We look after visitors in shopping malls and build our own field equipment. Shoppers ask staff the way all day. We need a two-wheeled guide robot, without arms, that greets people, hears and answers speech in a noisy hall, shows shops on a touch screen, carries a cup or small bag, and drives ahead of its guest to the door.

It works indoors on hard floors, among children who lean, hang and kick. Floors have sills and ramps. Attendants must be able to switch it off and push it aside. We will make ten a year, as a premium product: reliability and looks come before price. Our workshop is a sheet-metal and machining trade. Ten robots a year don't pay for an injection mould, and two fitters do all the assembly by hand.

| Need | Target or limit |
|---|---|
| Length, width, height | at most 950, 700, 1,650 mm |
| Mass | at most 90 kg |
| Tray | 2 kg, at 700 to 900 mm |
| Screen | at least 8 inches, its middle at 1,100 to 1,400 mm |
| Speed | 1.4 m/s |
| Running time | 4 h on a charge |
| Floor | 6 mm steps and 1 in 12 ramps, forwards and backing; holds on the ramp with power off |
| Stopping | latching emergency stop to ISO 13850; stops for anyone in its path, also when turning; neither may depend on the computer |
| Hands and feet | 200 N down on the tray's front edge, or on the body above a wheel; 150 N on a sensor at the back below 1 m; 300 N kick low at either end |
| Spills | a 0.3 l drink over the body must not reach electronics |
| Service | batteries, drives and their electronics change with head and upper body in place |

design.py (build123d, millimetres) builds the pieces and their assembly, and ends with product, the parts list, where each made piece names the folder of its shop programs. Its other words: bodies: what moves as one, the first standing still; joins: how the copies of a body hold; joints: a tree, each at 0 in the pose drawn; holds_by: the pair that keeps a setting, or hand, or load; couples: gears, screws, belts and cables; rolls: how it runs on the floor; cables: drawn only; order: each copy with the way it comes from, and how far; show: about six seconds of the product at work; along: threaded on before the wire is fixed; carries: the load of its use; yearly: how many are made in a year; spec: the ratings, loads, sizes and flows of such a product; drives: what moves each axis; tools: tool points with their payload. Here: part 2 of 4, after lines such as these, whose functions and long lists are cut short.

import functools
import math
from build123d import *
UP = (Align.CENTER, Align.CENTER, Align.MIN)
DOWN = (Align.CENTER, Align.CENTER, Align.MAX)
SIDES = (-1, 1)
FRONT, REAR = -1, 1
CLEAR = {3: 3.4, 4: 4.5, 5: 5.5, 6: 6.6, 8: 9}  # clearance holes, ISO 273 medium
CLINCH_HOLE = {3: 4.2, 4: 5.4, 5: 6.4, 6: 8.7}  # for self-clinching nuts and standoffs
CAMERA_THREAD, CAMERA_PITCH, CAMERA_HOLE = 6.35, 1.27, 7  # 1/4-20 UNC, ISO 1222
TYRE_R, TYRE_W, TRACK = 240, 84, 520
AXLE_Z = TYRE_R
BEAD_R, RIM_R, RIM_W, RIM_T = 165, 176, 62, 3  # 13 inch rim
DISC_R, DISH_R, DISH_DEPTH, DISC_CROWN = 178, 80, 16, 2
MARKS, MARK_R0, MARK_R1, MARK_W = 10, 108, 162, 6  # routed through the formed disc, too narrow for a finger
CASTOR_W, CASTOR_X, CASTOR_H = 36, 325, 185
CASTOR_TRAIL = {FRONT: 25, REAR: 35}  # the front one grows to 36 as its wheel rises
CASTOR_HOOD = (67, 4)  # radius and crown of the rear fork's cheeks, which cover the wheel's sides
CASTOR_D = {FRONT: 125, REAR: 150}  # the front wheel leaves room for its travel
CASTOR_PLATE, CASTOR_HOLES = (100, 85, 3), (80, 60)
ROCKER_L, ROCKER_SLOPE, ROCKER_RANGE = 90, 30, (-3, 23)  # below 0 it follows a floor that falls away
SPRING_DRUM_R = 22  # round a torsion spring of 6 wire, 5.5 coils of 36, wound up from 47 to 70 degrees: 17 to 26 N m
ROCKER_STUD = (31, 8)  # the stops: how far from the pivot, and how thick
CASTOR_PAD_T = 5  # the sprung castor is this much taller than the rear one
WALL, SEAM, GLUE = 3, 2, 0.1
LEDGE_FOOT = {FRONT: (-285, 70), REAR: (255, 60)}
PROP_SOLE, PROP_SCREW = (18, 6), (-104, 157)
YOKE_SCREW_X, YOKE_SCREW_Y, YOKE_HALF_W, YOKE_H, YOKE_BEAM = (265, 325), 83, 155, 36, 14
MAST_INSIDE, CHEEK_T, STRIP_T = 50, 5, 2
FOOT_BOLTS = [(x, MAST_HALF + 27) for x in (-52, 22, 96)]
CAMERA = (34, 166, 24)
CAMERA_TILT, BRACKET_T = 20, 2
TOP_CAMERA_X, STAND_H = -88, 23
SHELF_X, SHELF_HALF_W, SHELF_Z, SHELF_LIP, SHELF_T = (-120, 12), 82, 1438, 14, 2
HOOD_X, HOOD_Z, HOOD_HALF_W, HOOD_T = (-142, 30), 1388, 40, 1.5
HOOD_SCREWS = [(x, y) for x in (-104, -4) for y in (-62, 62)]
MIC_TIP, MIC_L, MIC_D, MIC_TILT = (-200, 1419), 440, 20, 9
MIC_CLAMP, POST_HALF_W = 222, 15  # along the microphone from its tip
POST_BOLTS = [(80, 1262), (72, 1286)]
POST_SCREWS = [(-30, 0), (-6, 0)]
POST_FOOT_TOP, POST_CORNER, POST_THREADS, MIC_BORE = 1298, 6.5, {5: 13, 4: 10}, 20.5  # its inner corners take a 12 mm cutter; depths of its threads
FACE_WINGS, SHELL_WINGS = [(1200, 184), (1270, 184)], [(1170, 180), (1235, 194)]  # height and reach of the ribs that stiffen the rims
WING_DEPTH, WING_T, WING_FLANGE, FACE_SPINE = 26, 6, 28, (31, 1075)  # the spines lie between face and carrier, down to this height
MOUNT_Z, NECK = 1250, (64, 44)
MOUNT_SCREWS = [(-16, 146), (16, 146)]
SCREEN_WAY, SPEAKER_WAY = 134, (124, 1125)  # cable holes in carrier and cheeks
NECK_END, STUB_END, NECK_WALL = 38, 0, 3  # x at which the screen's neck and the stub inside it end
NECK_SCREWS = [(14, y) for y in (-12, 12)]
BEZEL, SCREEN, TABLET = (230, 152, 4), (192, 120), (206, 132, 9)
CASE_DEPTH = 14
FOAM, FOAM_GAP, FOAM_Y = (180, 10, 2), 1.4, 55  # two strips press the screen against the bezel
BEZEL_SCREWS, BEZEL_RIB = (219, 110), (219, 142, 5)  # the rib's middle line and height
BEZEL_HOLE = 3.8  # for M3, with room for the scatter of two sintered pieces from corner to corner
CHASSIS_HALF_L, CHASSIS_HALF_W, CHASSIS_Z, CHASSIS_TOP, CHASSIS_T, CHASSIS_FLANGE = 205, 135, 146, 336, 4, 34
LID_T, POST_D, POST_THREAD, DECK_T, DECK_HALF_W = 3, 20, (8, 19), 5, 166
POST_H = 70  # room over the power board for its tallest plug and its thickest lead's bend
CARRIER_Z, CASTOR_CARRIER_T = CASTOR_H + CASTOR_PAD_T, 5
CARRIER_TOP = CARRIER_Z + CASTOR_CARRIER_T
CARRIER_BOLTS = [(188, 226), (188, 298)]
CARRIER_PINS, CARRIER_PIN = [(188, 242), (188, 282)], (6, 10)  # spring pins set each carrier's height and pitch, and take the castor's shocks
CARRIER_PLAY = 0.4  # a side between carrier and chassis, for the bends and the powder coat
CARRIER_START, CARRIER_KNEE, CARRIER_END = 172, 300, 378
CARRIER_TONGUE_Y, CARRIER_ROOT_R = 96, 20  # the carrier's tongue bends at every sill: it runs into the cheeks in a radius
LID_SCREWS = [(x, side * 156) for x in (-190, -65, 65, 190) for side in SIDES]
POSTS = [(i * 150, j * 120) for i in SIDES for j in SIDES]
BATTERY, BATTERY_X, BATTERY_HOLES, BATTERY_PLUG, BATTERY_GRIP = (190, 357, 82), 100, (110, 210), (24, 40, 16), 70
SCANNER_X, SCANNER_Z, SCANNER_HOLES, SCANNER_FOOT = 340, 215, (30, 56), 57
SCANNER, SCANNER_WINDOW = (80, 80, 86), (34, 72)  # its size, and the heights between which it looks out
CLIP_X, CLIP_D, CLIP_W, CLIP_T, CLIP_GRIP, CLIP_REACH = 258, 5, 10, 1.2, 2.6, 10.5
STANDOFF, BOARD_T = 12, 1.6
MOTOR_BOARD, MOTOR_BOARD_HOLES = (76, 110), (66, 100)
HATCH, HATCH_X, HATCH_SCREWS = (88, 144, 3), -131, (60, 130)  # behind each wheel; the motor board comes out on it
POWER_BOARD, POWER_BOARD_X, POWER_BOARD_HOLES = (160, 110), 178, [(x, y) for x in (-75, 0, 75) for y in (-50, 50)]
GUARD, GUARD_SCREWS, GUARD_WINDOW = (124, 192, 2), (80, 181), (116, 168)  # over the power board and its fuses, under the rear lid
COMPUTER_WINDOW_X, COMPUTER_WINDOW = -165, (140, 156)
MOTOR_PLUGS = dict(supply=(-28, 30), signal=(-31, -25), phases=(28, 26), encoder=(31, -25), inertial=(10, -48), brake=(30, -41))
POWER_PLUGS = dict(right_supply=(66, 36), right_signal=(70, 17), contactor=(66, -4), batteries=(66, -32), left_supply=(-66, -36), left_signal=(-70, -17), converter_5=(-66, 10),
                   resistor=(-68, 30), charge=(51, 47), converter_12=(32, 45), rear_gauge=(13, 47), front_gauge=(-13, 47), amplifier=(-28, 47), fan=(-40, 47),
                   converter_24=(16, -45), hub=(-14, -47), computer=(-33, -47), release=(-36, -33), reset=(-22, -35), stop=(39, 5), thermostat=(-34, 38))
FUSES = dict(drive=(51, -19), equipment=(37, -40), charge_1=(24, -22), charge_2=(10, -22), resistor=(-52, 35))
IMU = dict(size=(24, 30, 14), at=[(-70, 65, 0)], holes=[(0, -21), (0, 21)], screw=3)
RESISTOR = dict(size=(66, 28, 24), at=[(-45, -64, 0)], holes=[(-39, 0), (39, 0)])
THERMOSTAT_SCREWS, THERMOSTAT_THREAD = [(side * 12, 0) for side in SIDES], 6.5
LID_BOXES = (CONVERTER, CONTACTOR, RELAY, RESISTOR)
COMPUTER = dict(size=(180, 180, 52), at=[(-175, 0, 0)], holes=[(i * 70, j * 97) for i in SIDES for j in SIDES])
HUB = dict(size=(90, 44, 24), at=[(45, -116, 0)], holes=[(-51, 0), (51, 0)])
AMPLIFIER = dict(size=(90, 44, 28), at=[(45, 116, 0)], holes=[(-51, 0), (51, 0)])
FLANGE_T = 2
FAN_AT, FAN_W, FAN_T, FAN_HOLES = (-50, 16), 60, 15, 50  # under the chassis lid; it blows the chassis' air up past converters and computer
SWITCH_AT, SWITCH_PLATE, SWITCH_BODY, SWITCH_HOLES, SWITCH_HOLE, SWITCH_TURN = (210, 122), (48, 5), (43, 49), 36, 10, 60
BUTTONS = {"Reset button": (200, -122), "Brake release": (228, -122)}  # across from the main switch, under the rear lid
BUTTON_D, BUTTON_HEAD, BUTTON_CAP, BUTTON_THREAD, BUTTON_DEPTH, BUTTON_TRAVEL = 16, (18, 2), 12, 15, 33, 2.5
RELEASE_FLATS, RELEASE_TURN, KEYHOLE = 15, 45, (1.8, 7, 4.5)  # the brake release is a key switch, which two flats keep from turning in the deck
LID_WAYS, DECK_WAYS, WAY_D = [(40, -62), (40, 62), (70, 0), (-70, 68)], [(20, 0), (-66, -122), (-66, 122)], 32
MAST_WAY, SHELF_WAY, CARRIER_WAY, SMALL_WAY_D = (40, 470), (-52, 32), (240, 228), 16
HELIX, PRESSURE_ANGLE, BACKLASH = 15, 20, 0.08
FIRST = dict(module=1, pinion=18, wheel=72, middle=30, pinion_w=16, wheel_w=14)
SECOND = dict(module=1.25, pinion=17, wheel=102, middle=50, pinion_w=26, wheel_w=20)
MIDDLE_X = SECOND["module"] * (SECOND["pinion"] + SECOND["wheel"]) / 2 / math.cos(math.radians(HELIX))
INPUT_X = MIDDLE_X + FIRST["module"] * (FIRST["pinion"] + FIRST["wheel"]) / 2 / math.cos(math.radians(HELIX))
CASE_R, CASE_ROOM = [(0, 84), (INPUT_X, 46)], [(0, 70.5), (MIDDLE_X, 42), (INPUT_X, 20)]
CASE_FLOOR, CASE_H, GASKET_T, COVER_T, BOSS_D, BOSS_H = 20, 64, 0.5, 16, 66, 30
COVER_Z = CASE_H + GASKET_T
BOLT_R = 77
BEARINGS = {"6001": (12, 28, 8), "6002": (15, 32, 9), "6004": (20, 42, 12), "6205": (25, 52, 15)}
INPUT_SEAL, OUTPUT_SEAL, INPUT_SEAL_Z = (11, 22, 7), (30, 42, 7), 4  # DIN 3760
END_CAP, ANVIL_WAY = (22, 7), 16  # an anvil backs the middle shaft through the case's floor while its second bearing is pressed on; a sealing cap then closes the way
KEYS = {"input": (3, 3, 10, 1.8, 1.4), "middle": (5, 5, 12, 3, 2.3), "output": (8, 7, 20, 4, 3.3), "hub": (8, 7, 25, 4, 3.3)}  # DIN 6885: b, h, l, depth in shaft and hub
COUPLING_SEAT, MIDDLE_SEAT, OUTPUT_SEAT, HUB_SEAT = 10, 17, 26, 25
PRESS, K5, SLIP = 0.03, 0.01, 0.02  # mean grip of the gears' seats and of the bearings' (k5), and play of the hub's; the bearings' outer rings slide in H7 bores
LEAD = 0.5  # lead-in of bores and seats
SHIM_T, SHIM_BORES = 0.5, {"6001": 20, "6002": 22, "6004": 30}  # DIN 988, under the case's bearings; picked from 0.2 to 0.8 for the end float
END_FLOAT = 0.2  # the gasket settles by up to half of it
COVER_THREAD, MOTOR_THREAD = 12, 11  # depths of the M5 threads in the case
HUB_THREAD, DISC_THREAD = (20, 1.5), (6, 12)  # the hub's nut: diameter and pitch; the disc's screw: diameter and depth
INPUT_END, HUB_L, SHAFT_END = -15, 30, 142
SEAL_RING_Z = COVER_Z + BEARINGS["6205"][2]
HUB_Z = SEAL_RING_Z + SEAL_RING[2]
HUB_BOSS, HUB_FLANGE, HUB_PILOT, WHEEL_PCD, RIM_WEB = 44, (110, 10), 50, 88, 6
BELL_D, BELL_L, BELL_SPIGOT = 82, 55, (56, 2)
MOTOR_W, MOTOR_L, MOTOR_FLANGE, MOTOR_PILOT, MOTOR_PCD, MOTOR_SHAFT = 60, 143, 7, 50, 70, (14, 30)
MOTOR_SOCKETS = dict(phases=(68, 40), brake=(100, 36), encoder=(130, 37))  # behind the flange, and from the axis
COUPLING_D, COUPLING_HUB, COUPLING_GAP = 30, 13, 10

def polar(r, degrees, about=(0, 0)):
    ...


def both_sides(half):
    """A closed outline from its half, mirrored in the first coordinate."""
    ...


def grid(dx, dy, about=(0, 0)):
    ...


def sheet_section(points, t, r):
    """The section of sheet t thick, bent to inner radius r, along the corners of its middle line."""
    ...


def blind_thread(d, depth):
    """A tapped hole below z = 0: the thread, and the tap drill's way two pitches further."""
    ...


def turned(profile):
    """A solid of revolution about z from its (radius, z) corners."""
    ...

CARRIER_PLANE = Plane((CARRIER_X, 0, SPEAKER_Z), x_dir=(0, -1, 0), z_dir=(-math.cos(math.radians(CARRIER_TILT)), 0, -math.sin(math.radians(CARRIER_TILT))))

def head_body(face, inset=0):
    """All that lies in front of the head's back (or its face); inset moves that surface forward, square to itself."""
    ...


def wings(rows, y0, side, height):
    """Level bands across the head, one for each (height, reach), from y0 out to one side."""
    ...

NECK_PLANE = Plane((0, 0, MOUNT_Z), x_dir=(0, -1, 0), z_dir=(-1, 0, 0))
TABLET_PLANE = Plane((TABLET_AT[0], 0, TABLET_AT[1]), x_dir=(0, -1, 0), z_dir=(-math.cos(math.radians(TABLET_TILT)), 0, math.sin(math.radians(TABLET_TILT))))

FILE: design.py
def make_face_mount():
    # Bonded behind the face and screwed to the carrier; its ribs run out to the face's rim, and its stub carries the screen's neck
    spine_y, spine_z = FACE_SPINE
    with BuildPart() as flanges:
        add([wings(FACE_WINGS, 0, side, WING_FLANGE) for side in SIDES])
        add(head_body(True, -WALL - 3.5), mode=Mode.INTERSECT)
    with BuildPart() as mount:
        add([wings(FACE_WINGS, 0, side, WING_T) for side in SIDES])
        add(head_body(True, -WING_DEPTH), mode=Mode.INTERSECT)
        add(head_body(False, WALL + 1), mode=Mode.INTERSECT)
        add(flanges.part)
        with BuildSketch(NECK_PLANE):
            with Locations((0, 4)):
                RectangleRounded(100, 76, 10)
            with Locations(*[(side * spine_y, 0) for side in SIDES]):
                Rectangle(10, MOUNT_Z - spine_z, align=(Align.CENTER, Align.MAX))
        extrude(amount=-120)
        split(bisect_by=CARRIER_PLANE, keep=Keep.TOP)
        add(head_body(True, -WALL - GLUE), mode=Mode.SUBTRACT)
        with BuildSketch(NECK_PLANE.offset(-STUB_END)):
            with Locations((0, -0.15)):
                RectangleRounded(NECK[0] - 2 * NECK_WALL - 0.6, NECK[1] - 2 * NECK_WALL - 0.3, 5)
        extrude(amount=-58)
        with BuildSketch(NECK_PLANE.offset(-STUB_END)):
            with Locations((0, 3)):
                RectangleRounded(NECK[0] - 14, NECK[1] - 20, 3)
        extrude(amount=-52, mode=Mode.SUBTRACT)
        with BuildSketch(CARRIER_PLANE):
            with Locations(*MOUNT_SCREWS):
                Circle(CLEAR[4] / 2)
            with Locations((0, SCREEN_WAY)):
                Circle(8)
        extrude(amount=20, mode=Mode.SUBTRACT)
        with BuildSketch(CARRIER_PLANE):  # room for the grommet
            with Locations((0, SCREEN_WAY)):
                Circle(SMALL_WAY_D / 2 + 3.5)
        extrude(amount=2, mode=Mode.SUBTRACT)
        with BuildSketch(CARRIER_PLANE.offset(5)):
            with Locations(*MOUNT_SCREWS):
                Circle(4.5)
        extrude(amount=20, mode=Mode.SUBTRACT)
        with Locations(*[(x, y, MOUNT_Z - NECK[1] / 2 + NECK_WALL) for x, y in NECK_SCREWS]):
            Cylinder(5 / 2, 14, align=UP, mode=Mode.SUBTRACT)
    return mount.part


def bezel_rib(width):
    with BuildSketch(mode=Mode.PRIVATE) as rib:
        RectangleRounded(BEZEL_RIB[0] + width, BEZEL_RIB[1] + width, 4 + width / 2)
        RectangleRounded(BEZEL_RIB[0] - width, BEZEL_RIB[1] - width, 4 - width / 2, mode=Mode.SUBTRACT)
    return rib.sketch


def make_screen_case():
    """The dark back of the screen, with the neck that holds it in front of the face."""
    width, height, t = BEZEL
    rim, back = TABLET_PLANE.offset(-t), TABLET_PLANE.offset(-t - CASE_DEPTH)
    with BuildPart() as case:
        with BuildSketch(NECK_PLANE.offset(-NECK_END)):
            RectangleRounded(*NECK, 8)
        extrude(amount=170)
        split(bisect_by=back, keep=Keep.BOTTOM)
        with BuildSketch(rim):
            RectangleRounded(width, height, 4)
        extrude(amount=-CASE_DEPTH)
        with BuildSketch(rim):
            RectangleRounded(TABLET[0] + 0.8, TABLET[1] + 0.8, 2)
        extrude(amount=-TABLET[2] - FOAM_GAP, mode=Mode.SUBTRACT)
        extrude(rim * bezel_rib(2.6), amount=BEZEL_RIB[2] + 0.3, dir=-rim.z_dir, mode=Mode.SUBTRACT)
        with BuildSketch(NECK_PLANE.offset(-NECK_END)):
            RectangleRounded(NECK[0] - 2 * NECK_WALL, NECK[1] - 2 * NECK_WALL, 5)
        extrude(amount=170, mode=Mode.SUBTRACT)
        with Locations(back):
            with GridLocations(*BEZEL_SCREWS, 2, 2):
                Cylinder(BEZEL_HOLE / 2, 2 * CASE_DEPTH, mode=Mode.SUBTRACT)
        with Locations(rim):
            with GridLocations(*BEZEL_SCREWS, 2, 2):
                Cylinder(4, 2 * BEZEL_RIB[2], mode=Mode.SUBTRACT)
        with Locations(*[(x, y, MOUNT_Z - NECK[1] / 2) for x, y in NECK_SCREWS]):
            Cylinder(CLEAR[4] / 2, 8, mode=Mode.SUBTRACT)
    return case.part


def make_bezel():
    width, height, t = BEZEL
    with BuildPart() as bezel:
        with BuildSketch():
            RectangleRounded(width, height, 4)
            RectangleRounded(*SCREEN, 2, mode=Mode.SUBTRACT)
        extrude(amount=-t)
        chamfer(bezel.edges().group_by(Axis.Z)[-1], 1)
        extrude(Pos(0, 0, -t) * bezel_rib(2), amount=BEZEL_RIB[2], dir=(0, 0, -1))
        with Locations((0, 0, -t - BEZEL_RIB[2])):  # bosses with inserts
            with GridLocations(*BEZEL_SCREWS, 2, 2):
                Cylinder(3.7, BEZEL_RIB[2], align=UP)
                Cylinder(4 / 2, 7, align=UP, mode=Mode.SUBTRACT)
    return bezel.part


MIC_PLANE = Plane((MIC_TIP[0], 0, MIC_TIP[1]), x_dir=(0, 1, 0), z_dir=(math.cos(math.radians(MIC_TILT)), 0, -math.sin(math.radians(MIC_TILT))))
SHELF_UNDER = SHELF_Z - SHELF_T


def post_outline():
    with BuildSketch(mode=Mode.PRIVATE) as outline:
        Polygon((70, 1258), (77, 1252), (92, 1252), (90, 1272), (77, POST_FOOT_TOP), (56, 1331), (33, 1362), (52, 1365), (52, 1392), (34, 1404), (14, SHELF_UNDER), (-42, SHELF_UNDER),
                (-42, SHELF_UNDER - 16), (-4, SHELF_UNDER - 19), (2, 1403), (-12, 1403), (-12, 1358), (25, 1358), (30, 1342), (44, 1312), (63, 1290), align=None)
        offset(amount=POST_CORNER)
        offset(amount=-POST_CORNER)
    return outline.sketch


MIC_SCREW = Plane(MIC_PLANE.from_local_coords((0, 0, MIC_CLAMP)), z_dir=(0, 1, 0)).location


def make_camera_post():
    """Rises from between the cheeks, between face and shell; the microphone runs through it and the shelf sits on it."""
    with BuildPart() as post:
        extrude(Plane.XZ * post_outline(), amount=MAST_INSIDE / 2, both=True)
        with Locations(*[(0, side * (POST_HALF_W + 10), POST_FOOT_TOP) for side in SIDES]):  # only its foot is as wide as the mast's inside
            Box(200, 20, 200, align=UP, mode=Mode.SUBTRACT)
        with Locations(MIC_PLANE):
            Cylinder(MIC_BORE / 2, MIC_L, align=UP, mode=Mode.SUBTRACT)
        with Locations(MIC_SCREW):  # for the microphone's set screw
            Cylinder(4 / 2, POST_HALF_W, align=UP, mode=Mode.SUBTRACT)
        with Locations(*[Plane((x, side * MAST_INSIDE / 2, z), z_dir=(0, side, 0)) for x, z in POST_BOLTS for side in SIDES]):
            add(blind_thread(5, POST_THREADS[5]), mode=Mode.SUBTRACT)
        with Locations(*[(x, y, SHELF_UNDER) for x, y in POST_SCREWS]):
            add(blind_thread(4, POST_THREADS[4]), mode=Mode.SUBTRACT)
    return post.part


def make_shelf():
    (x0, x1), middle = SHELF_X, SHELF_HALF_W - SHELF_T / 2
    with BuildPart() as shelf:
        section = sheet_section(both_sides([(middle, SHELF_Z - SHELF_LIP), (middle, SHELF_Z - SHELF_T / 2)]), SHELF_T, SHELF_T)
        extrude(Plane.YZ.offset(x0) * section, amount=x1 - x0, dir=(1, 0, 0))
        fillet(shelf.edges().filter_by(Axis.Y).group_by(Axis.Z)[0], 5)  # the lips' corners stand at the height of a face
        with Locations((0, 0, SHELF_Z)):
            with Locations(*HOOD_SCREWS, *POST_SCREWS):
                Hole(CLEAR[4] / 2, SHELF_T)
            with Locations((TOP_CAMERA_X, 0)):
                Hole(CAMERA_HOLE / 2, SHELF_T)
            with Locations(SHELF_WAY):
                Hole(SMALL_WAY_D / 2, SHELF_T)
    return shelf.part


def make_microphone_hood():
    """A bright trough under the shelf that shields the microphone from the sides."""
    top, floor = SHELF_UNDER - HOOD_T / 2, HOOD_Z + HOOD_T / 2
    half = [(HOOD_HALF_W, floor), (SHELF_HALF_W - 1, top), (53, top)]
    slope, ends = Vector(*half[1]) - Vector(*half[0]), list(zip(SIDES, HOOD_X, (SHELF_X[0], SHELF_X[1] - 2)))
    with BuildPart() as hood:
        section = sheet_section([*[(-y, z) for y, z in half[::-1]], *half], HOOD_T, HOOD_T)
        extrude(Plane.YZ.offset(HOOD_X[0]) * section, amount=HOOD_X[1] - HOOD_X[0], dir=(1, 0, 0))
        for end, low, high in ends:  # it shortens toward the shelf
            for side in SIDES:
                with BuildSketch(Plane((0, side * HOOD_HALF_W, floor), x_dir=(1, 0, 0), z_dir=(0, -slope.Y, side * slope.X))):
                    Polygon((low, 3), (high, slope.length - 10), (high, slope.length), (low + end, slope.length), (low + end, 3), align=None)
                extrude(amount=2, both=True, mode=Mode.SUBTRACT)
            with Locations((high + end * 20, 0, top - 5)):
                Box(40, 2 * SHELF_HALF_W, 20, align=UP, mode=Mode.SUBTRACT)
        with BuildSketch(Plane.XY.offset(HOOD_Z)):  # the microphone and its post pass the floor
            with Locations((HOOD_X[1], 0)):
                RectangleRounded(290, 44, 10)
        extrude(amount=HOOD_T, mode=Mode.SUBTRACT)
        with Locations(*[(x, y, SHELF_UNDER) for x, y in HOOD_SCREWS]):
            Hole(CLINCH_HOLE[4] / 2, HOOD_T)
    return hood.part


STAND = [(CAMERA_HOLE / 2, 0), (28, 0), (28, 3), (26, 5), (11, 6), (8, 9), (8, 15), (11, 18), (11, STAND_H), (CAMERA_HOLE / 2, STAND_H)]


def make_camera_stand():
    with BuildPart() as stand:
        with BuildSketch(Plane.XZ):
            Polygon(*STAND, align=None)
        revolve(axis=Axis.Z)
    return stand.part


def make_camera():
    """It stands on z = 0 with its thread, and looks along -x."""
    depth, width, height = CAMERA
    with BuildPart() as camera:
        with BuildSketch():
            RectangleRounded(depth, width, 10)
        extrude(amount=height)
        fillet(camera.edges().filter_by(Plane.XY), 4)
        with BuildSketch(Plane.YZ.offset(-depth / 2)):  # projector, colour and infrared lenses
            with Locations(*[(y, height / 2) for y in (-45, 12, 38)]):
                Circle(6)
        extrude(amount=1.5, mode=Mode.SUBTRACT)
        Cylinder(CAMERA_THREAD / 2, 9, align=UP, mode=Mode.SUBTRACT)
    return camera.part


def make_microphone():
    with BuildPart() as microphone:
        with BuildSketch(Plane.XZ):
            r = MIC_D / 2
            Polygon((0, 0), (r + 3, 0), (r + 5, 3), (r + 5, 26), (r, 30), (r, MIC_L - 45), (r - 1, MIC_L - 44), (r - 1, MIC_L - 20), (4, MIC_L), (0, MIC_L), align=None)
        revolve(axis=Axis.Z)
    return microphone.part


def make_screen():
    with BuildPart() as screen:
        with BuildSketch():
            RectangleRounded(*TABLET[:2], 3)
        extrude(amount=-TABLET[2])
    return screen.part


# ======== Wheels: z runs outward along the axle from the middle of the tyre

def make_tyre():
    half, bead = TYRE_W / 2, RIM_W / 2 - RIM_T
    with BuildPart() as tyre:
        with BuildSketch(Plane.XZ):
            with BuildLine():
                for side in SIDES:
                    Polyline(*[(r, side * z) for r, z in ((196, half - 9), (BEAD_R + 12, bead - 7), (BEAD_R, bead - 8), (BEAD_R, bead), (RIM_R + 0.5, bead), (RIM_R + 4, bead + 6))])
                    ThreePointArc(*[(r, side * z) for r, z in ((RIM_R + 4, bead + 6), (200, half), (220, half - 4))])
                    Polyline(*[(r, side * z) for r, z in ((220, half - 4), (220, half - 6), (223, half - 7), (224, half - 5))])  # groove at the shoulder
                    ThreePointArc(*[(r, side * z) for r, z in ((224, half - 5), (233, half - 15), (238, 16))])
                    ThreePointArc(*[(r, side * z) for r, z in ((196, half - 9), (220, 28), (230, 12))])
                ThreePointArc((238, -16), (TYRE_R, 0), (238, 16))
                Line((230, -12), (230, 12))
            make_face()
        revolve(axis=Axis.Z)
    return tyre.part


DISC_SEAT = RIM_W / 2  # the disc's edge lies on the rim's flange
DISH_FLOOR = DISC_SEAT + DISC_CROWN - DISH_DEPTH


def disc_line(reach=DISC_R):
    """Corners of the middle line of the disc's wall."""
    z = WALL / 2
    return [(0, DISH_FLOOR + z), (DISH_R - 12, DISH_FLOOR + z), (DISH_R, DISC_SEAT + DISC_CROWN + z), (MARK_R1 + 3, DISC_SEAT + DISC_CROWN + z), (MARK_R1 + 9, DISC_SEAT + z), (reach, DISC_SEAT + z)]


def disc_cuts():
    with BuildSketch(mode=Mode.PRIVATE) as cuts:
        Circle(CLEAR[6] / 2)
        with PolarLocations((MARK_R0 + MARK_R1) / 2, MARKS, 90):
            SlotOverall(MARK_R1 - MARK_R0, MARK_W)
    return cuts.sketch


def make_wheel_disc():
    with BuildPart() as disc:
        revolve(Plane.XZ * sheet_section(disc_line(), WALL, 3), axis=Axis.Z)
        extrude(disc_cuts(), amount=50, dir=(0, 0, 1), mode=Mode.SUBTRACT)
    return disc.part


# Castor: its plate seats at z = 0, and the wheel trails at +x
CASTOR_AXLE = {end: Location((CASTOR_TRAIL[end], 0, d / 2 - CASTOR_H), (90, 0, 0)) for end, d in CASTOR_D.items()}
ROCKER_PIVOT = CASTOR_AXLE[FRONT] * Pos(0, -CASTOR_PAD_T, 0) * Rot(0, 0, -ROCKER_SLOPE) * Pos(-ROCKER_L, 0, 0)
CROWN = {FRONT: (-11, -14), REAR: (-14, -20)}  # top and underside of each fork's crown
FORK_HALF, FORK_T, LINK_T = CASTOR_W / 2 + 2, 3, 4


def castor_plate(end):
    top, under = CROWN[end]
    with BuildPart() as plate:
        with BuildSketch():
            RectangleRounded(*CASTOR_PLATE[:2], 8)
            with GridLocations(*CASTOR_HOLES, 2, 2):
                Circle(CLEAR[8] / 2, mode=Mode.SUBTRACT)
        extrude(amount=-CASTOR_PLATE[2])
        Cylinder(30, -top - 0.1, align=DOWN)  # ball race and king pin
        Cylinder(6, 0.1 - under, align=DOWN)
        with Locations((0, 0, under - 0.1)):
            Cylinder(10, 3, align=DOWN)
    return plate.part


def make_sprung_fork():
    """A hood, closed at its nose. A stud in each cheek ends the rocker's travel both ways."""
    (top, under), half, pivot = CROWN[FRONT], FORK_HALF + LINK_T + 0.1, ROCKER_PIVOT.position
    stud = ROCKER_PIVOT * Pos(*polar(ROCKER_STUD[0], sum(ROCKER_RANGE) / 2))
    with BuildPart() as fork:
        with BuildSketch(Plane.XZ):
            with Locations((pivot.X, pivot.Z)):
                Circle(SPRING_DRUM_R + 1 + FORK_T)
            with Locations((10, -50), (stud.position.X, stud.position.Z)):
                Circle(15)
            with Locations((0, top - 5)):
                Rectangle(40, 10)
            make_hull()
        extrude(amount=half + FORK_T, both=True)
        with BuildSketch(Plane.XZ):
            with Locations((pivot.X, pivot.Z)):
                Circle(SPRING_DRUM_R + 1)
            with Locations((-18, under)):
                Rectangle(100, CASTOR_H, align=(Align.MIN, Align.MAX))
            make_hull()
            with Locations((pivot.X, pivot.Z - SPRING_DRUM_R / 3)):
                Rectangle(100, 100, align=(Align.CENTER, Align.MAX))
        extrude(amount=half, both=True, mode=Mode.SUBTRACT)
        with Locations((0, 0, top)):
            Cylinder(32, top - under, align=DOWN)
        Cylinder(6.1, 60, mode=Mode.SUBTRACT)
        with Locations(ROCKER_PIVOT):
            Cylinder(5, 2 * half)
        with Locations(*[stud * Pos(0, 0, side * (half - LINK_T / 2)) for side in SIDES]):
            Cylinder(ROCKER_STUD[1] / 2, LINK_T)
    return fork.part


def make_castor_rocker():
    """Two links from the wheel's axle to the drum that holds the torsion spring and its damper; its origin is the pivot."""
    (reach, stud_d), swing = ROCKER_STUD, ROCKER_RANGE[1] - ROCKER_RANGE[0]
    with BuildPart() as rocker:
        with BuildSketch(*[Plane.XY.offset(side * (FORK_HALF + LINK_T / 2)) for side in SIDES]):
            add(belt([(0, SPRING_DRUM_R), (ROCKER_L, 13)]))
            SlotArc(Edge.make_three_point_arc(*[polar(reach, k * swing / 2) for k in (-1, 0, 1)]), stud_d + 0.1, mode=Mode.SUBTRACT)
        extrude(amount=LINK_T / 2, both=True)
        Cylinder(SPRING_DRUM_R, 2 * FORK_HALF)
        Cylinder(5.05, 60, mode=Mode.SUBTRACT)
        with Locations((ROCKER_L, 0)):
            Cylinder(5, 2 * FORK_HALF)
    return rocker.part


def make_castor_fork():
    (top, under), half, axle, (hood_r, crown) = CROWN[REAR], FORK_HALF, CASTOR_AXLE[REAR].position, CASTOR_HOOD
    with BuildPart() as fork:
        with BuildSketch(Plane.XZ):
            with Locations((axle.X, axle.Z)):
                Circle(hood_r)
            with Locations((0, top - 5)):
                Rectangle(64, 10)
            make_hull()
        extrude(amount=half + FORK_T, both=True)
        with Locations((0, 0, under)):
            Box(300, 2 * half, 200, align=DOWN, mode=Mode.SUBTRACT)
        with Locations((0, 0, top)):
            Cylinder(32, top - under, align=DOWN)
        Cylinder(6.1, 60, mode=Mode.SUBTRACT)
        with Locations(CASTOR_AXLE[REAR]):
            Cylinder(5, 2 * half)
        for side in SIDES:  # domed caps over the axle's ends
            with BuildSketch(Plane.XY.offset(axle.Z)):
                with BuildLine():
                    rim, shoulder, peak, middle = [(axle.X + r, side * (half + FORK_T + rise)) for r, rise in ((hood_r - 3, 0), ((hood_r - 3) / 2, 0.75 * crown), (0, crown), (0, 0))]
                    ThreePointArc(rim, shoulder, peak)
                    Polyline(peak, middle, rim)
                make_face()
            revolve(axis=Axis(axle, (0, 1, 0)))
    return fork.part


def castor_wheel(end):
    with BuildPart() as wheel:
        with Locations(CASTOR_AXLE[end]):
            Cylinder(CASTOR_D[end] / 2, CASTOR_W)
        fillet(wheel.edges().filter_by(GeomType.CIRCLE), 9)
        with Locations(CASTOR_AXLE[end]):
            with Locations((0, 0, -CASTOR_W / 2), (0, 0, CASTOR_W / 2)):
                Cylinder(CASTOR_D[end] / 2 - 17, 3, mode=Mode.SUBTRACT)
            Cylinder(14, CASTOR_W + 3.6)
            Cylinder(5.1, 60, mode=Mode.SUBTRACT)
    return wheel.part


# ======== Drive
# The bearings are pressed on their shafts and slide into case and cover. The gears are greased for life.

CASE_BOLTS = [*[polar(BOLT_R, a) for a in (125, 180, 235)], (85, -51), (85, 51)]
COVER_SCREWS = [*[polar(BOLT_R, a) for a in (85, 152, 208, 275)], (INPUT_X + 33, 0)]
DOWELS = [polar(BOLT_R, 105), (INPUT_X + 10, -33)]
JACK_SCREWS = [polar(BOLT_R, 255), (INPUT_X + 10, 33)]  # M5 threads that lift the cover off its dowels
MOTOR_SCREWS = [polar(MOTOR_PCD / 2, a) for a in (45, 135, 225, 315)]
WHEEL_BOLTS = [polar(WHEEL_PCD / 2, a) for a in (60, 180, 300)]
CASE_SEATS = [(0, "6004"), (MIDDLE_X, "6002"), (INPUT_X, "6001")]
INPUT_SEAL_TOP = CASE_FLOOR - BEARINGS["6001"][2] - SHIM_T  # the mouth of the input seal's bore
END_CAP_SEAT = END_CAP[1] + 0.2  # the cap lies just under the mounting face
DOWEL_D, DOWEL_L, DOWEL_DEPTH, DOWEL_PLAY = 5, 16, 8, 0.02
DOWEL_SLOT = 6  # the first dowel places the cover; the second lies in a slot of this length, and only keeps it from turning


def belt(circles):
    """The outline that a belt takes round circles (x, radius) on the x axis."""
    with BuildSketch(mode=Mode.PRIVATE) as outline:
        for (x0, r0), (x1, r1) in zip(circles, circles[1:]):
            a = math.degrees(math.acos((r0 - r1) / (x1 - x0)))
            Polygon(polar(r0, -a, (x0, 0)), polar(r1, -a, (x1, 0)), polar(r1, a, (x1, 0)), polar(r0, a, (x0, 0)), align=None)
        for x, r in circles:
            with Locations((x, 0)):
                Circle(r)
    return outline.sketch


def lead_in(d):
    """The chamfer at the mouth of a bore that runs up from z = 0."""
    return Solid.make_cone(d / 2 + LEAD, d / 2, LEAD)


def dowel_hole(d):
    """Reamed below z = 0, with the drill's way under it."""
    drill, depth = DOWEL_D / 2 - 0.1, DOWEL_DEPTH + 2
    return turned([(0, 0), (d / 2, 0), (d / 2, -DOWEL_DEPTH), (drill, -DOWEL_DEPTH), (drill, -depth), (0, -depth - 0.6 * drill)])


def dowel_slot():
    (x0, y0), (x1, y1) = DOWELS
    with BuildSketch(mode=Mode.PRIVATE) as slot:
        with Locations((x1, y1)):
            SlotOverall(DOWEL_SLOT, DOWEL_D + DOWEL_PLAY, rotation=math.degrees(math.atan2(y1 - y0, x1 - x0)))
    return slot.sketch


def make_gear_case():
    with BuildPart() as case:
        extrude(belt(CASE_R), amount=CASE_H, dir=(0, 0, 1))
        extrude(Pos(0, 0, CASE_FLOOR) * belt(CASE_ROOM), amount=CASE_H, dir=(0, 0, 1), mode=Mode.SUBTRACT)
        for x, size in CASE_SEATS:
            _, outside, width = BEARINGS[size]
            with Locations((x, 0, CASE_FLOOR)):
                Hole(outside / 2, width + SHIM_T)
                Hole(outside / 2 - 3, width + SHIM_T + 1.5)
                add(lead_in(outside), rotation=(180, 0, 0), mode=Mode.SUBTRACT)
        with Locations((INPUT_X, 0, INPUT_SEAL_TOP)):  # the seal goes in from inside, down to a shoulder
            Hole(INPUT_SEAL[1] / 2, INPUT_SEAL_TOP - INPUT_SEAL_Z)
            add(lead_in(INPUT_SEAL[1]), rotation=(180, 0, 0), mode=Mode.SUBTRACT)
        with Locations((INPUT_X, 0, 0)):
            Cylinder(INPUT_SEAL[1] / 2 - 3, CASE_FLOOR, align=UP, mode=Mode.SUBTRACT)
            Cylinder(BELL_SPIGOT[0] / 2, BELL_SPIGOT[1] + 0.5, align=UP, mode=Mode.SUBTRACT)
            add(lead_in(BELL_SPIGOT[0]), mode=Mode.SUBTRACT)
        with Locations((MIDDLE_X, 0, 0)):  # the end cap goes in from outside, up to a shoulder
            Cylinder(ANVIL_WAY / 2, CASE_FLOOR, align=UP, mode=Mode.SUBTRACT)
            Cylinder(END_CAP[0] / 2, END_CAP_SEAT, align=UP, mode=Mode.SUBTRACT)
            add(lead_in(END_CAP[0]), mode=Mode.SUBTRACT)
        with Locations(*[(x, y, CASE_H) for x, y in CASE_BOLTS]):
            Hole(CLEAR[6] / 2)
        with Locations(*[(x, y, CASE_H) for x, y in COVER_SCREWS]):
            add(blind_thread(5, COVER_THREAD), mode=Mode.SUBTRACT)
        with Locations(*[(x, y, CASE_H) for x, y in DOWELS]):
            add(dowel_hole(DOWEL_D), mode=Mode.SUBTRACT)
        with Locations(*[Location((INPUT_X + x, y, 0), (180, 0, 0)) for x, y in MOTOR_SCREWS]):
            add(blind_thread(5, MOTOR_THREAD), mode=Mode.SUBTRACT)
    return case.part


COVER_SEATS = [(MIDDLE_X, "6002"), (INPUT_X, "6001")]
OUTPUT_SEAL_Z = COVER_Z + BOSS_H - 2 - OUTPUT_SEAL[2]


def make_gear_cover():
    """Its joint face lies on z = 0."""
    with BuildPart() as cover:
        extrude(belt(CASE_R), amount=COVER_T, dir=(0, 0, 1))
        Cylinder(BOSS_D / 2, BOSS_H, align=UP)
        _, outside, width = BEARINGS["6205"]
        Cylinder(outside / 2, width + END_FLOAT, align=UP, mode=Mode.SUBTRACT)
        add([lead_in(outside), Pos(0, 0, width + END_FLOAT) * lead_in(OUTPUT_SEAL[1])], mode=Mode.SUBTRACT)
        Cylinder(OUTPUT_SEAL[1] / 2, BOSS_H - 2, align=UP, mode=Mode.SUBTRACT)
        Cylinder(OUTPUT_SEAL[1] / 2 - 4, BOSS_H, align=UP, mode=Mode.SUBTRACT)
        for x, size in COVER_SEATS:
            _, outside, width = BEARINGS[size]
            with Locations((x, 0, 0)):
                Cylinder(outside / 2, width + END_FLOAT, align=UP, mode=Mode.SUBTRACT)
                Cylinder(outside / 2 - 3, width + END_FLOAT + 1.5, align=UP, mode=Mode.SUBTRACT)
                add(lead_in(outside), mode=Mode.SUBTRACT)
        for places, d in ((CASE_BOLTS, CLEAR[6]), (COVER_SCREWS, CLEAR[5]), (JACK_SCREWS, 5)):
            with Locations(*places):
                Cylinder(d / 2, COVER_T, align=UP, mode=Mode.SUBTRACT)
        with Locations(Location((*DOWELS[0], 0), (180, 0, 0))):
            add(dowel_hole(DOWEL_D + DOWEL_PLAY), mode=Mode.SUBTRACT)
        extrude(dowel_slot(), amount=DOWEL_DEPTH, dir=(0, 0, 1), mode=Mode.SUBTRACT)
    return cover.part


def make_gasket():
    with BuildPart() as gasket:
        with BuildSketch():
            add(belt(CASE_R))
            add(belt(CASE_ROOM), mode=Mode.SUBTRACT)
            for places, d in ((CASE_BOLTS, CLEAR[6]), (COVER_SCREWS + DOWELS, CLEAR[5])):
                with Locations(*places):
                    Circle(d / 2, mode=Mode.SUBTRACT)
        extrude(amount=GASKET_T)
    return gasket.part


SPIGOT_R = BELL_SPIGOT[0] / 2 - 0.03
BELL_OUTLINE = [(SPIGOT_R - LEAD, BELL_SPIGOT[1]), (SPIGOT_R, BELL_SPIGOT[1] - LEAD), (SPIGOT_R, 0), (BELL_D / 2 - 1, 0), (BELL_D / 2, -1), (BELL_D / 2, 1 - BELL_L), (BELL_D / 2 - 1, -BELL_L)]


def make_motor_bell():
    with BuildPart() as bell:
        with BuildSketch(Plane.XZ):
            bore = MOTOR_PILOT / 2
            Polygon(*BELL_OUTLINE[::-1], (bore, BELL_SPIGOT[1]), (bore, LEAD - BELL_L), (bore + LEAD, -BELL_L), align=None)
        revolve(axis=Axis.Z)
        with Locations(*MOTOR_SCREWS):
            Hole(CLEAR[5] / 2)
    return bell.part


def pitch_radius(stage, gear):
    return stage["module"] * stage[gear] / 2 / math.cos(math.radians(HELIX))


def gear_span(stage, gear):
    return stage["middle"] - stage[gear + "_w"] / 2, stage["middle"] + stage[gear + "_w"] / 2


def teeth(stage, gear, hand):
    """Helical involute teeth; one is centred on +x at the middle of the face. hand is 1 for a right hand."""
    module, count, r = stage["module"], stage[gear], pitch_radius(stage, gear)
    alpha = math.atan(math.tan(math.radians(PRESSURE_ANGLE)) / math.cos(math.radians(HELIX)))
    base, root, tip = r * math.cos(alpha), r - 1.25 * module, r + module

    def half_tooth(radius):
        a = math.acos(min(base / radius, 1))
        return math.degrees(math.pi / 2 / count - BACKLASH / 2 / r + math.tan(alpha) - alpha - math.tan(a) + a)

    z0, z1 = gear_span(stage, gear)
    twist = hand * math.degrees((z1 - z0) * math.tan(math.radians(HELIX)) / r)
    edges = []
    for k in range(count):
        at, step = 360 * k / count - twist / 2, 360 / count
        flanks = [[polar(radius, at + way * half_tooth(radius)) for radius in (root, r - module / 4, tip)] for way in SIDES]
        edges += [Edge.make_three_point_arc(*flanks[0]), Edge.make_line(flanks[0][2], flanks[1][2]), Edge.make_three_point_arc(*flanks[1][::-1]),
                  Edge.make_line(flanks[1][0], polar(root, at + step - half_tooth(root)))]
    return Solid.extrude_linear_with_rotation(Pos(0, 0, z0) * Face(Wire(edges)), (0, 0, z0), (0, 0, z1 - z0), twist)


def stepped(steps, lead=LEAD):
    """The (radius, z) corners of a shaft from its (diameter, from, to) steps, with a lead-in on both ends. A gap between two steps is a cone."""
    corners = list(dict.fromkeys((d / 2, z) for d, z0, z1 in steps for z in (z0, z1)))
    (r0, z0), (r1, z1) = corners[0], corners[-1]
    return [(0, z0), (r0 - lead, z0), (r0, z0 + lead), *corners[1:-1], (r1, z1 - lead), (r1 - lead, z1), (0, z1)]


def tip_d(stage, gear):
    return 2 * (pitch_radius(stage, gear) + stage["module"])


# Keyway, seal's track and bearing seat each have a diameter of their own, with a cone that leads the lip and the bearing on
INPUT_STEPS = [(COUPLING_SEAT, INPUT_END, -1), (INPUT_SEAL[0], 1, INPUT_SEAL_TOP - 0.5), (12 + K5, CASE_FLOOR - BEARINGS["6001"][2], CASE_FLOOR), (15, CASE_FLOOR, COVER_Z),
               (12 + K5, COVER_Z, COVER_Z + BEARINGS["6001"][2])]
MIDDLE_STEPS = [(15 + K5, CASE_FLOOR - BEARINGS["6002"][2], CASE_FLOOR), (MIDDLE_SEAT + PRESS, CASE_FLOOR, gear_span(SECOND, "pinion")[0]),
                (18, gear_span(SECOND, "pinion")[0], COVER_Z), (15 + K5, COVER_Z, COVER_Z + BEARINGS["6002"][2])]
HUB_SEAT_END, THREAD_RELIEF = HUB_Z + HUB_L - 1, (17.6, 3.5)  # DIN 76
OUTPUT_STEPS = [(20 + K5, CASE_FLOOR - BEARINGS["6004"][2], CASE_FLOOR), (25, CASE_FLOOR, 36), (OUTPUT_SEAT + PRESS, 36, gear_span(SECOND, "wheel")[1]), (32, gear_span(SECOND, "wheel")[1], COVER_Z),
                (25 + K5, COVER_Z, SEAL_RING_Z), (HUB_SEAT - SLIP, SEAL_RING_Z, HUB_SEAT_END - 1), (HUB_SEAT - SLIP - 2, HUB_SEAT_END, HUB_SEAT_END),
                (THREAD_RELIEF[0], HUB_SEAT_END, HUB_SEAT_END + THREAD_RELIEF[1]), (HUB_THREAD[0], HUB_SEAT_END + THREAD_RELIEF[1], SHAFT_END)]
KEY_AT = {"input": (COUPLING_SEAT, INPUT_END + 6.5), "middle": (MIDDLE_SEAT, FIRST["middle"] - 0.5), "output": (OUTPUT_SEAT, SECOND["middle"] - 1), "hub": (HUB_SEAT, HUB_Z + 14)}  # shaft and middle


def key_plane(name):
    """The floor of a keyway, which opens toward +x."""
    d, z = KEY_AT[name]
    return Plane((d / 2 - KEYS[name][3], 0, z), x_dir=(0, 0, 1), z_dir=(1, 0, 0))


def key_shape(name, height=None):
    b, h, length = KEYS[name][:3]
    with BuildPart(mode=Mode.PRIVATE) as key:
        with BuildSketch():
            SlotOverall(length, b)
        extrude(amount=height or h)
    return key.part

def keyed_bore(name):
    d, (b, _, _, _, depth) = KEY_AT[name][0], KEYS[name]
    with BuildSketch(mode=Mode.PRIVATE) as bore:
        Circle(d / 2)
        Rectangle(d / 2 + depth, b, align=(Align.MIN, Align.CENTER))
    return bore.sketch


def make_input_shaft():
    with BuildPart() as shaft:
        add(turned(stepped(INPUT_STEPS)))
        add(key_plane("input") * key_shape("input"), mode=Mode.SUBTRACT)
        add(teeth(FIRST, "pinion", 1))
    return shaft.part


def make_middle_shaft():
    with BuildPart() as shaft:
        add(turned(stepped(MIDDLE_STEPS)))
        add(key_plane("middle") * key_shape("middle"), mode=Mode.SUBTRACT)
        add(teeth(SECOND, "pinion", -1))
    return shaft.part


def make_output_shaft():
    with BuildPart() as shaft:
        add(turned(stepped(OUTPUT_STEPS, 1)))
        add([key_plane(name) * key_shape(name) for name in ("output", "hub")], mode=Mode.SUBTRACT)
        with Locations((0, 0, SHAFT_END)):
            add(blind_thread(*DISC_THREAD), mode=Mode.SUBTRACT)
    return shaft.part


GEAR_HOLES, GEAR_HOLE_D = [polar(39, a) for a in range(30, 360, 60)], 25  # they lighten the output gear


def gear_wheel(stage, hand, key):
    with BuildPart() as wheel:
        add(teeth(stage, "wheel", hand))
        with BuildSketch():
            add(keyed_bore(key))
            if stage is SECOND:
                with Locations(*GEAR_HOLES):
                    Circle(GEAR_HOLE_D / 2)
        extrude(amount=CASE_H, mode=Mode.SUBTRACT)
        with Locations((0, 0, gear_span(stage, "wheel")[1])):
            add(lead_in(KEY_AT[key][0]), rotation=(180, 0, 0), mode=Mode.SUBTRACT)
    return wheel.part


def make_middle_gear():
    return gear_wheel(FIRST, -1, "middle")


def make_output_gear():
    return gear_wheel(SECOND, 1, "output")


WEB_Z = HUB_Z + HUB_L - 4  # where the rim lies on the hub
HUB_OUTLINE = [(HUB_BOSS / 2, HUB_Z), (HUB_BOSS / 2, WEB_Z - HUB_FLANGE[1]), (HUB_FLANGE[0] / 2, WEB_Z - HUB_FLANGE[1]), (HUB_FLANGE[0] / 2, WEB_Z), (HUB_PILOT / 2 - 0.03, WEB_Z),
               (HUB_PILOT / 2 - 0.03, HUB_Z + HUB_L - 1), (HUB_PILOT / 2 - 1.03, HUB_Z + HUB_L)]


def make_hub():
    with BuildPart() as hub:
        with BuildSketch(Plane.XZ):
            Polygon((0, HUB_Z), *HUB_OUTLINE, (0, HUB_Z + HUB_L), align=None)
        revolve(axis=Axis.Z)
        with BuildSketch():
            add(keyed_bore("hub"))
            with Locations(*WHEEL_BOLTS):
                Circle(8 / 2)
        extrude(amount=SHAFT_END, mode=Mode.SUBTRACT)
        with Locations((0, 0, HUB_Z), Location((0, 0, HUB_Z + HUB_L), (180, 0, 0))):
            add(lead_in(HUB_SEAT), mode=Mode.SUBTRACT)
    return hub.part


TYRE_Z = TRACK / 2 - CHASSIS_HALF_W


def make_rim():
    half, web = RIM_W / 2, WEB_Z - TYRE_Z
    with BuildPart() as rim:
        with BuildSketch(Plane.XZ):
            flange = [(BEAD_R - RIM_T, half), (RIM_R, half), (RIM_R, half - RIM_T), (BEAD_R, half - RIM_T)]
            Polygon((HUB_PILOT / 2 + 1, web), (HUB_PILOT / 2, web + 1), (HUB_PILOT / 2, web + RIM_WEB), (BEAD_R - RIM_T, web + RIM_WEB), *flange, *[(r, -z) for r, z in flange[::-1]], (BEAD_R - RIM_T, web), align=None)
        revolve(axis=Axis.Z)
        with Locations(*WHEEL_BOLTS):
            Hole(CLEAR[8] / 2)
        with PolarLocations(84, 6, 30):
            Hole(18)
        with Locations(Plane((BEAD_R - 1, 0, 15), z_dir=(-1, 0, 0))):  # valve, behind the disc
            Cylinder(4, 32, align=UP)
    return rim.part


def make_motor_case():
    """The flange's face lies on z = 0; the sockets are on its -y side, and the brake lies between windings and encoder."""
    with BuildPart() as motor:
        with BuildSketch():
            RectangleRounded(MOTOR_W, MOTOR_W, 4)
            with Locations(*MOTOR_SCREWS):
                Circle(CLEAR[5] / 2, mode=Mode.SUBTRACT)
        extrude(amount=-MOTOR_FLANGE)
        with BuildSketch(Plane.XY.offset(-MOTOR_FLANGE)):
            RegularPolygon(MOTOR_W / 2 - 0.5, 8, major_radius=False, rotation=22.5)
        extrude(amount=MOTOR_FLANGE + 26 - MOTOR_L)
        Cylinder(MOTOR_W / 2 - 4, MOTOR_L, align=DOWN)  # encoder cap
        Cylinder(MOTOR_PILOT / 2 - 0.02, 3, align=UP)
        with Locations(*[(0, 10 - out, -behind) for behind, out in MOTOR_SOCKETS.values()]):
            Box(18, 20, 16)
        with Locations((0, 0, 3)):
            Hole(MOTOR_SHAFT[0] / 2 + 0.05, MOTOR_L - 18)
        with Locations((0, 0, -15)):
            Cylinder(15.3, 55, align=DOWN, mode=Mode.SUBTRACT)
    return motor.part


def make_motor_rotor():
    d, length = MOTOR_SHAFT
    with BuildPart() as rotor:
        add(pin(d, 23 - MOTOR_L, length))
        with Locations((0, 0, -15.1)):
            Cylinder(15, 54.8, align=DOWN)
        with Locations((d / 2 - 0.5, 0, length - 6.5)):  # key
            Box(5, 5, 12)
    return rotor.part


def jaws(turn):
    with BuildSketch(mode=Mode.PRIVATE) as outline:
        for a in range(turn, turn + 360, 120):
            Polygon((0, 0), polar(COUPLING_D, a - 20), polar(COUPLING_D, a + 20), align=None)
        Circle(COUPLING_D / 2, mode=Mode.INTERSECT)
        Circle(8, mode=Mode.SUBTRACT)
    return outline.sketch


SET_SCREW = Location((0, 0, -COUPLING_HUB / 2), (-90, 0, 0))  # in a coupling's hub, square to the key


def coupling_hub(bore, key_w, key_depth):
    """Its jaws stand on z = 0."""
    with BuildPart() as hub:
        with BuildSketch():
            Circle(COUPLING_D / 2)
            Circle(bore / 2, mode=Mode.SUBTRACT)
            Rectangle(bore / 2 + key_depth, key_w, align=(Align.MIN, Align.CENTER), mode=Mode.SUBTRACT)
        extrude(amount=-COUPLING_HUB)
        extrude(jaws(30), amount=COUPLING_GAP - 0.5, dir=(0, 0, 1))
        with Locations(SET_SCREW):
            Cylinder(4 / 2, COUPLING_D, align=UP, mode=Mode.SUBTRACT)
    return hub.part


def make_spider():
    with BuildPart() as spider:
        with BuildSketch():
            Circle(COUPLING_D / 2)
            add([jaws(30), jaws(-30)], mode=Mode.SUBTRACT)
        extrude(amount=COUPLING_GAP)
    return spider.part


# ======== Chassis

DRIVES = [Plane((0, side * CHASSIS_HALF_W, AXLE_Z), x_dir=(side, 0, 0), z_dir=(0, side, 0)).location for side in SIDES]
ENDS = [Rot(0, 0, 180), Rot(0, 0, 0)]
FLOOR_TOP = CHASSIS_Z + CHASSIS_T
BATTERY_SCREWS = [p for end in SIDES for p in grid(*BATTERY_HOLES, (end * BATTERY_X, 0))]
HATCHES = [drive * Pos(HATCH_X, 0, 0) for drive in DRIVES]
POWER_BOARD_SCREWS = [(POWER_BOARD_X - y, x) for x, y in POWER_BOARD_HOLES]  # it lies across the robot
CARRIER_BOLT_FACES, CARRIER_PIN_FACES = ([Plane((end * x, side * CHASSIS_HALF_W, z), z_dir=(0, side, 0)).location for end in SIDES for side in SIDES for x, z in places]
                                         for places in (CARRIER_BOLTS, CARRIER_PINS))
CARRIER_HALF_W = CHASSIS_HALF_W - CHASSIS_T - CARRIER_PLAY
CARRIER_GRIP = CHASSIS_T + CARRIER_PLAY + CASTOR_CARRIER_T
FAN_SCREWS = grid(FAN_HOLES, FAN_HOLES, FAN_AT)[1:3]
SWITCH_SCREWS = grid(SWITCH_HOLES, SWITCH_HOLES)
LEDGE_SCREWS = [(x, side * y) for x, y in LEDGE_FOOT.values() for side in SIDES]
PROP_SCREWS = [(PROP_SCREW[0], side * PROP_SCREW[1]) for side in SIDES]
FOOT_SCREWS = [(x, side * y) for side in SIDES for x, y in FOOT_BOLTS]


def box_places(box, z):
    return [Location((x, y, z), (0, 0, turn)) for x, y, turn in box["at"]]


def box_holes(*boxes):
    return [tuple((place * Pos(*hole)).position)[:2] for box in boxes for place in box_places(box, 0) for hole in box["holes"]]


def make_chassis():
    t = CHASSIS_T
    half = [(CHASSIS_HALF_W - t / 2, CHASSIS_Z + t / 2), (CHASSIS_HALF_W - t / 2, CHASSIS_TOP - t / 2), (CHASSIS_HALF_W + CHASSIS_FLANGE, CHASSIS_TOP - t / 2)]
    with BuildPart() as tub:
        extrude(Plane.YZ * sheet_section([*[(-y, z) for y, z in half[::-1]], *half], t, 5), amount=CHASSIS_HALF_L, both=True)
        with BuildSketch(Plane.XY.offset(CHASSIS_Z)):
            for places, d in ((BATTERY_SCREWS, CLINCH_HOLE[6]), (box_holes(IMU), CLINCH_HOLE[3])):
                with Locations(*places):
                    Circle(d / 2)
            with Locations(*[(end * BATTERY_X, 0) for end in SIDES]):
                RectangleRounded(BATTERY_PLUG[0] + 4, BATTERY_PLUG[1] + 4, 5)
        extrude(amount=t, mode=Mode.SUBTRACT)
        with Locations(*DRIVES):
            with Locations(*CASE_BOLTS):
                Hole(CLINCH_HOLE[6] / 2, t)
            with Locations((INPUT_X, 0)):
                Hole(BELL_D / 2 + 0.4, t)
        with BuildSketch(*map(Plane, HATCHES)):
            RectangleRounded(MOTOR_BOARD[0] + 4, MOTOR_BOARD[1] + 4, 3)
            with GridLocations(*HATCH_SCREWS, 2, 2):
                Circle(CLINCH_HOLE[5] / 2)
        extrude(amount=-t, mode=Mode.SUBTRACT)
        with Locations(*CARRIER_BOLT_FACES):
            Hole(CLEAR[8] / 2, t)
        with Locations(*CARRIER_PIN_FACES):
            Hole(CARRIER_PIN[0] / 2, t)
        with Locations(*[(x, y, CHASSIS_TOP) for x, y in LID_SCREWS]):
            Hole(CLINCH_HOLE[6] / 2, t)
    return tub.part


def make_motor_hatch():
    with BuildPart() as hatch:
        with BuildSketch():
            RectangleRounded(*HATCH[:2], 6)
            for holes, d in ((HATCH_SCREWS, CLEAR[5]), (MOTOR_BOARD_HOLES, CLINCH_HOLE[3])):
                with GridLocations(*holes, 2, 2):
                    Circle(d / 2, mode=Mode.SUBTRACT)
        extrude(amount=HATCH[2])
    return hatch.part


def make_chassis_lid():
    with BuildPart() as plate:
        with BuildSketch():
            RectangleRounded(2 * CHASSIS_HALF_L, 2 * (CHASSIS_HALF_W + CHASSIS_FLANGE), 8)
            with Locations((POWER_BOARD_X, 0)):  # tail under the power board
                RectangleRounded(*GUARD_WINDOW, 8)
            for places, d in ((LID_SCREWS, CLEAR[6]), (POSTS, CLEAR[8]), (POWER_BOARD_SCREWS, CLINCH_HOLE[3]), (box_holes(*LID_BOXES), CLINCH_HOLE[4]),
                              (LID_WAYS, WAY_D), (FAN_SCREWS, CLEAR[4])):
                with Locations(*places):
                    Circle(d / 2, mode=Mode.SUBTRACT)
            for x in range(-21, 22, 7):  # the fan's slots
                with Locations((FAN_AT[0] + x, FAN_AT[1])):
                    SlotOverall(round(2 * math.sqrt((FAN_W / 2 - 2) ** 2 - x * x)), 4, rotation=90, mode=Mode.SUBTRACT)
        extrude(amount=LID_T)
    return plate.part


def make_deck_post():
    with BuildPart() as post:
        Cylinder(POST_D / 2, POST_H, align=UP)
        chamfer(post.edges().filter_by(GeomType.CIRCLE), 0.5)
        with Locations(Location((0, 0, POST_H)), Rot(180, 0, 0)):
            add(blind_thread(*POST_THREAD), mode=Mode.SUBTRACT)
    return post.part


DECK_THREADS = [*box_holes(COMPUTER, HUB, AMPLIFIER), *grid(*GUARD_SCREWS, (POWER_BOARD_X, 0)), *LEDGE_SCREWS, *PROP_SCREWS]


def flatted(d, flats):
    return Face(Wire.make_circle(d / 2)) & Face.make_rect(flats, 2 * d)


def make_deck():
    with BuildPart() as deck:
        with BuildSketch() as outline:
            half = [(-302, 90), (-240, DECK_HALF_W), (228, DECK_HALF_W), (272, 105)]
            Polygon(*[(x, -y) for x, y in half], *half[::-1], align=None)
            fillet(outline.vertices(), 15)
            for places, d in ((POSTS + FOOT_SCREWS, CLEAR[8]), (DECK_THREADS, 4), (DECK_WAYS, WAY_D), ([BUTTONS["Reset button"]], BUTTON_D + 0.2), ([SWITCH_AT], SWITCH_HOLE),
                              (grid(SWITCH_HOLES, SWITCH_HOLES, SWITCH_AT), CLEAR[4])):
                with Locations(*places):
                    Circle(d / 2, mode=Mode.SUBTRACT)
            with Locations(BUTTONS["Brake release"]):
                add(flatted(BUTTON_D + 0.4, RELEASE_FLATS + 0.4), mode=Mode.SUBTRACT)
            with Locations((COMPUTER_WINDOW_X, 0)):  # air reaches the computer's underside, and a driver the safety relay
                RectangleRounded(*COMPUTER_WINDOW, 20, mode=Mode.SUBTRACT)
            with Locations((POWER_BOARD_X, 0)):
                RectangleRounded(*GUARD_WINDOW, 8, mode=Mode.SUBTRACT)
        extrude(amount=DECK_T)
    return deck.part


def make_board_guard():
    """A closed plate that keeps fingers and drips from the power board's 73 V."""
    with BuildPart() as guard:
        with BuildSketch():
            RectangleRounded(*GUARD[:2], 6)
            with GridLocations(*GUARD_SCREWS, 2, 2):
                Circle(CLEAR[4] / 2, mode=Mode.SUBTRACT)
        extrude(amount=GUARD[2])
    return guard.part


CASTOR_BOLTS = grid(*CASTOR_HOLES, (CASTOR_X, 0))
BRACKET_SCREWS = [(SCANNER_X, side * SCANNER_FOOT) for side in SIDES]
YOKE_SCREWS = [(x, side * YOKE_SCREW_Y) for x in YOKE_SCREW_X for side in SIDES]
CARRIER_WAY_FACE = Location((CARRIER_WAY[0], CARRIER_HALF_W, CARRIER_WAY[1]), (-90, 0, 0))
SCANNER_SCREWS = grid(*SCANNER_HOLES)


def make_castor_carrier():
    t, outside = CASTOR_CARRIER_T, CARRIER_HALF_W
    top, low = CARRIER_BOLTS[1][1] + 16, CARRIER_Z + 32
    with BuildPart() as channel:
        extrude(Plane.YZ * sheet_section(both_sides([(outside - t / 2, top + 1), (outside - t / 2, CARRIER_Z + t / 2)]), t, 8), amount=400, both=True)
    with BuildPart() as carrier:
        with BuildSketch(Plane.XZ):
            Polygon((CARRIER_START, CARRIER_Z - 1), (CARRIER_KNEE, CARRIER_Z - 1), (CARRIER_KNEE, low), (CHASSIS_HALF_L + 5, top), (CARRIER_START, top), align=None)
        extrude(amount=CHASSIS_HALF_W, both=True)
        add(channel.part, mode=Mode.INTERSECT)
        with BuildSketch(Plane.XY.offset(CARRIER_Z)):
            half = [(CARRIER_KNEE, CARRIER_TONGUE_Y), (340, CARRIER_TONGUE_Y), (CARRIER_END, 42)]
            Polygon(*[(x, -y) for x, y in half], *half[::-1], align=None)
        extrude(amount=t)
        fillet([carrier.edges().filter_by(Axis.Z).sort_by_distance((CARRIER_KNEE, side * CARRIER_TONGUE_Y, CARRIER_Z))[0] for side in SIDES], CARRIER_ROOT_R)
        with BuildSketch(Plane.XY.offset(CARRIER_Z)):
            for places, d in ((CASTOR_BOLTS, CLEAR[8]), (BRACKET_SCREWS, 5), (YOKE_SCREWS, CLEAR[5]), ([(CLIP_X, CLIP_REACH)], 4)):
                with Locations(*places):
                    Circle(d / 2)
        extrude(amount=t, mode=Mode.SUBTRACT)
        with Locations(*CARRIER_BOLT_FACES[4:]):
            Hole(CLEAR[8] / 2, CARRIER_GRIP)
        with Locations(*CARRIER_PIN_FACES[4:]):
            Hole(CARRIER_PIN[0] / 2, CARRIER_GRIP)
        with Locations(CARRIER_WAY_FACE):
            Hole(SMALL_WAY_D / 2, t)
    return carrier.part


def make_castor_pad():
    with BuildPart() as pad:
        with BuildSketch():
            RectangleRounded(CASTOR_PLATE[0] + 2, CASTOR_PLATE[1], 10)
            with GridLocations(*CASTOR_HOLES, 2, 2):
                Circle(CLEAR[8] / 2, mode=Mode.SUBTRACT)
        extrude(amount=CASTOR_PAD_T)
    return pad.part


def make_scanner_bracket():
    t, height = BRACKET_T, SCANNER_Z - CARRIER_TOP
    with BuildPart() as bracket:
        extrude(Plane.YZ * sheet_section(both_sides([(SCANNER_FOOT + 11, t / 2), (42, t / 2), (42, height - t / 2)]), t, t), amount=25, both=True)
        with Locations(*[(0, side * SCANNER_FOOT, t) for side in SIDES]):
            Hole(CLEAR[5] / 2, t)
        with Locations(*[(x, y, height) for x, y in SCANNER_SCREWS]):
            Hole(CLEAR[4] / 2, t)
    return bracket.part


def board(size, holes, pegs, fuses=()):
    """pegs: each heavy plug, and where its locating peg stands from the middle of its pins; a fuse holder has one under its middle."""
    with BuildPart() as pcb:
        with BuildSketch():
            Rectangle(*size)
            with Locations(*holes):
                Circle(3.2 / 2, mode=Mode.SUBTRACT)
            for (x, y), (dx, dy) in pegs.items():
                with Locations((x + dx, y + dy)):
                    Circle(1.8 / 2, mode=Mode.SUBTRACT)
            for fuse in fuses:
                with Locations(fuse):
                    Circle(2.4 / 2, mode=Mode.SUBTRACT)
        extrude(amount=BOARD_T)
    return pcb.part


def make_motor_board():
    return board(MOTOR_BOARD, grid(*MOTOR_BOARD_HOLES), {MOTOR_PLUGS["phases"]: (5.6, 8.2)})  # Molex 76829-0106


def make_power_board():
    return board(POWER_BOARD, POWER_BOARD_HOLES, {POWER_PLUGS["batteries"]: (5.3, -5.6), POWER_PLUGS["contactor"]: (8.2, -5.6)}, FUSES.values())  # Molex 76829-0104 and -0106


# ======== Bought units

def make_battery():
    """Its top lies on z = 0."""
    with BuildPart() as pack:
        with BuildSketch():
            RectangleRounded(*BATTERY[:2], 18)
        extrude(amount=-BATTERY[2])
        fillet(pack.edges().group_by(Axis.Z)[0], 12)
        with BuildSketch():
            RectangleRounded(*BATTERY_PLUG[:2], 4)
        extrude(amount=BATTERY_PLUG[2])
        with Locations(Location((0, 0, -BATTERY[2]), (180, 0, 0))):  # its screws go in from below
            with GridLocations(*BATTERY_HOLES, 2, 2):
                CounterBoreHole(CLEAR[6] / 2, 7, BATTERY[2] - BATTERY_GRIP)
    return pack.part


def flanged_box(box, fins=0):
    length, width, height = box["size"]
    with BuildPart() as unit:
        with BuildSketch():
            RectangleRounded(length, width, 3)
        extrude(amount=height)
        with BuildSketch():
            RectangleRounded(*[max(size, 2 * max(hole[k] for hole in box["holes"]) + 12) for k, size in enumerate((length, width))], 3)
            with Locations(*box["holes"]):
                Circle(CLEAR[box.get("screw", 4)] / 2, mode=Mode.SUBTRACT)
        extrude(amount=FLANGE_T)
        if fins:
            with Locations((0, 0, height)):
                with GridLocations(0, width / (fins + 1), 1, fins):
                    Box(length, width / (fins + 1) / 2, 12, mode=Mode.SUBTRACT)
    return unit.part


def make_scanner():
    (length, width, height), (sill, lintel) = SCANNER, SCANNER_WINDOW
    with BuildPart() as scanner:
        with BuildSketch():
            RectangleRounded(length, width, 12)
        extrude(amount=sill)
        with Locations((0, 0, sill)):  # window, whose beam lies in the slot's plane
            Cone(width / 2 - 10, width / 2 - 3, lintel - sill, align=UP)
        with Locations((0, 0, lintel)):
            Cylinder(width / 2 - 2, height - lintel, align=UP)
        with Locations(*SCANNER_SCREWS):
            Cylinder(4 / 2, 8, align=UP, mode=Mode.SUBTRACT)
    return scanner.part


def make_brake_resistor():
    with BuildPart() as resistor:
        add(flanged_box(RESISTOR))
        with Locations(*[(x, y, RESISTOR["size"][2]) for x, y in THERMOSTAT_SCREWS]):
            Hole(3 / 2, THERMOSTAT_THREAD)
    return resistor.part
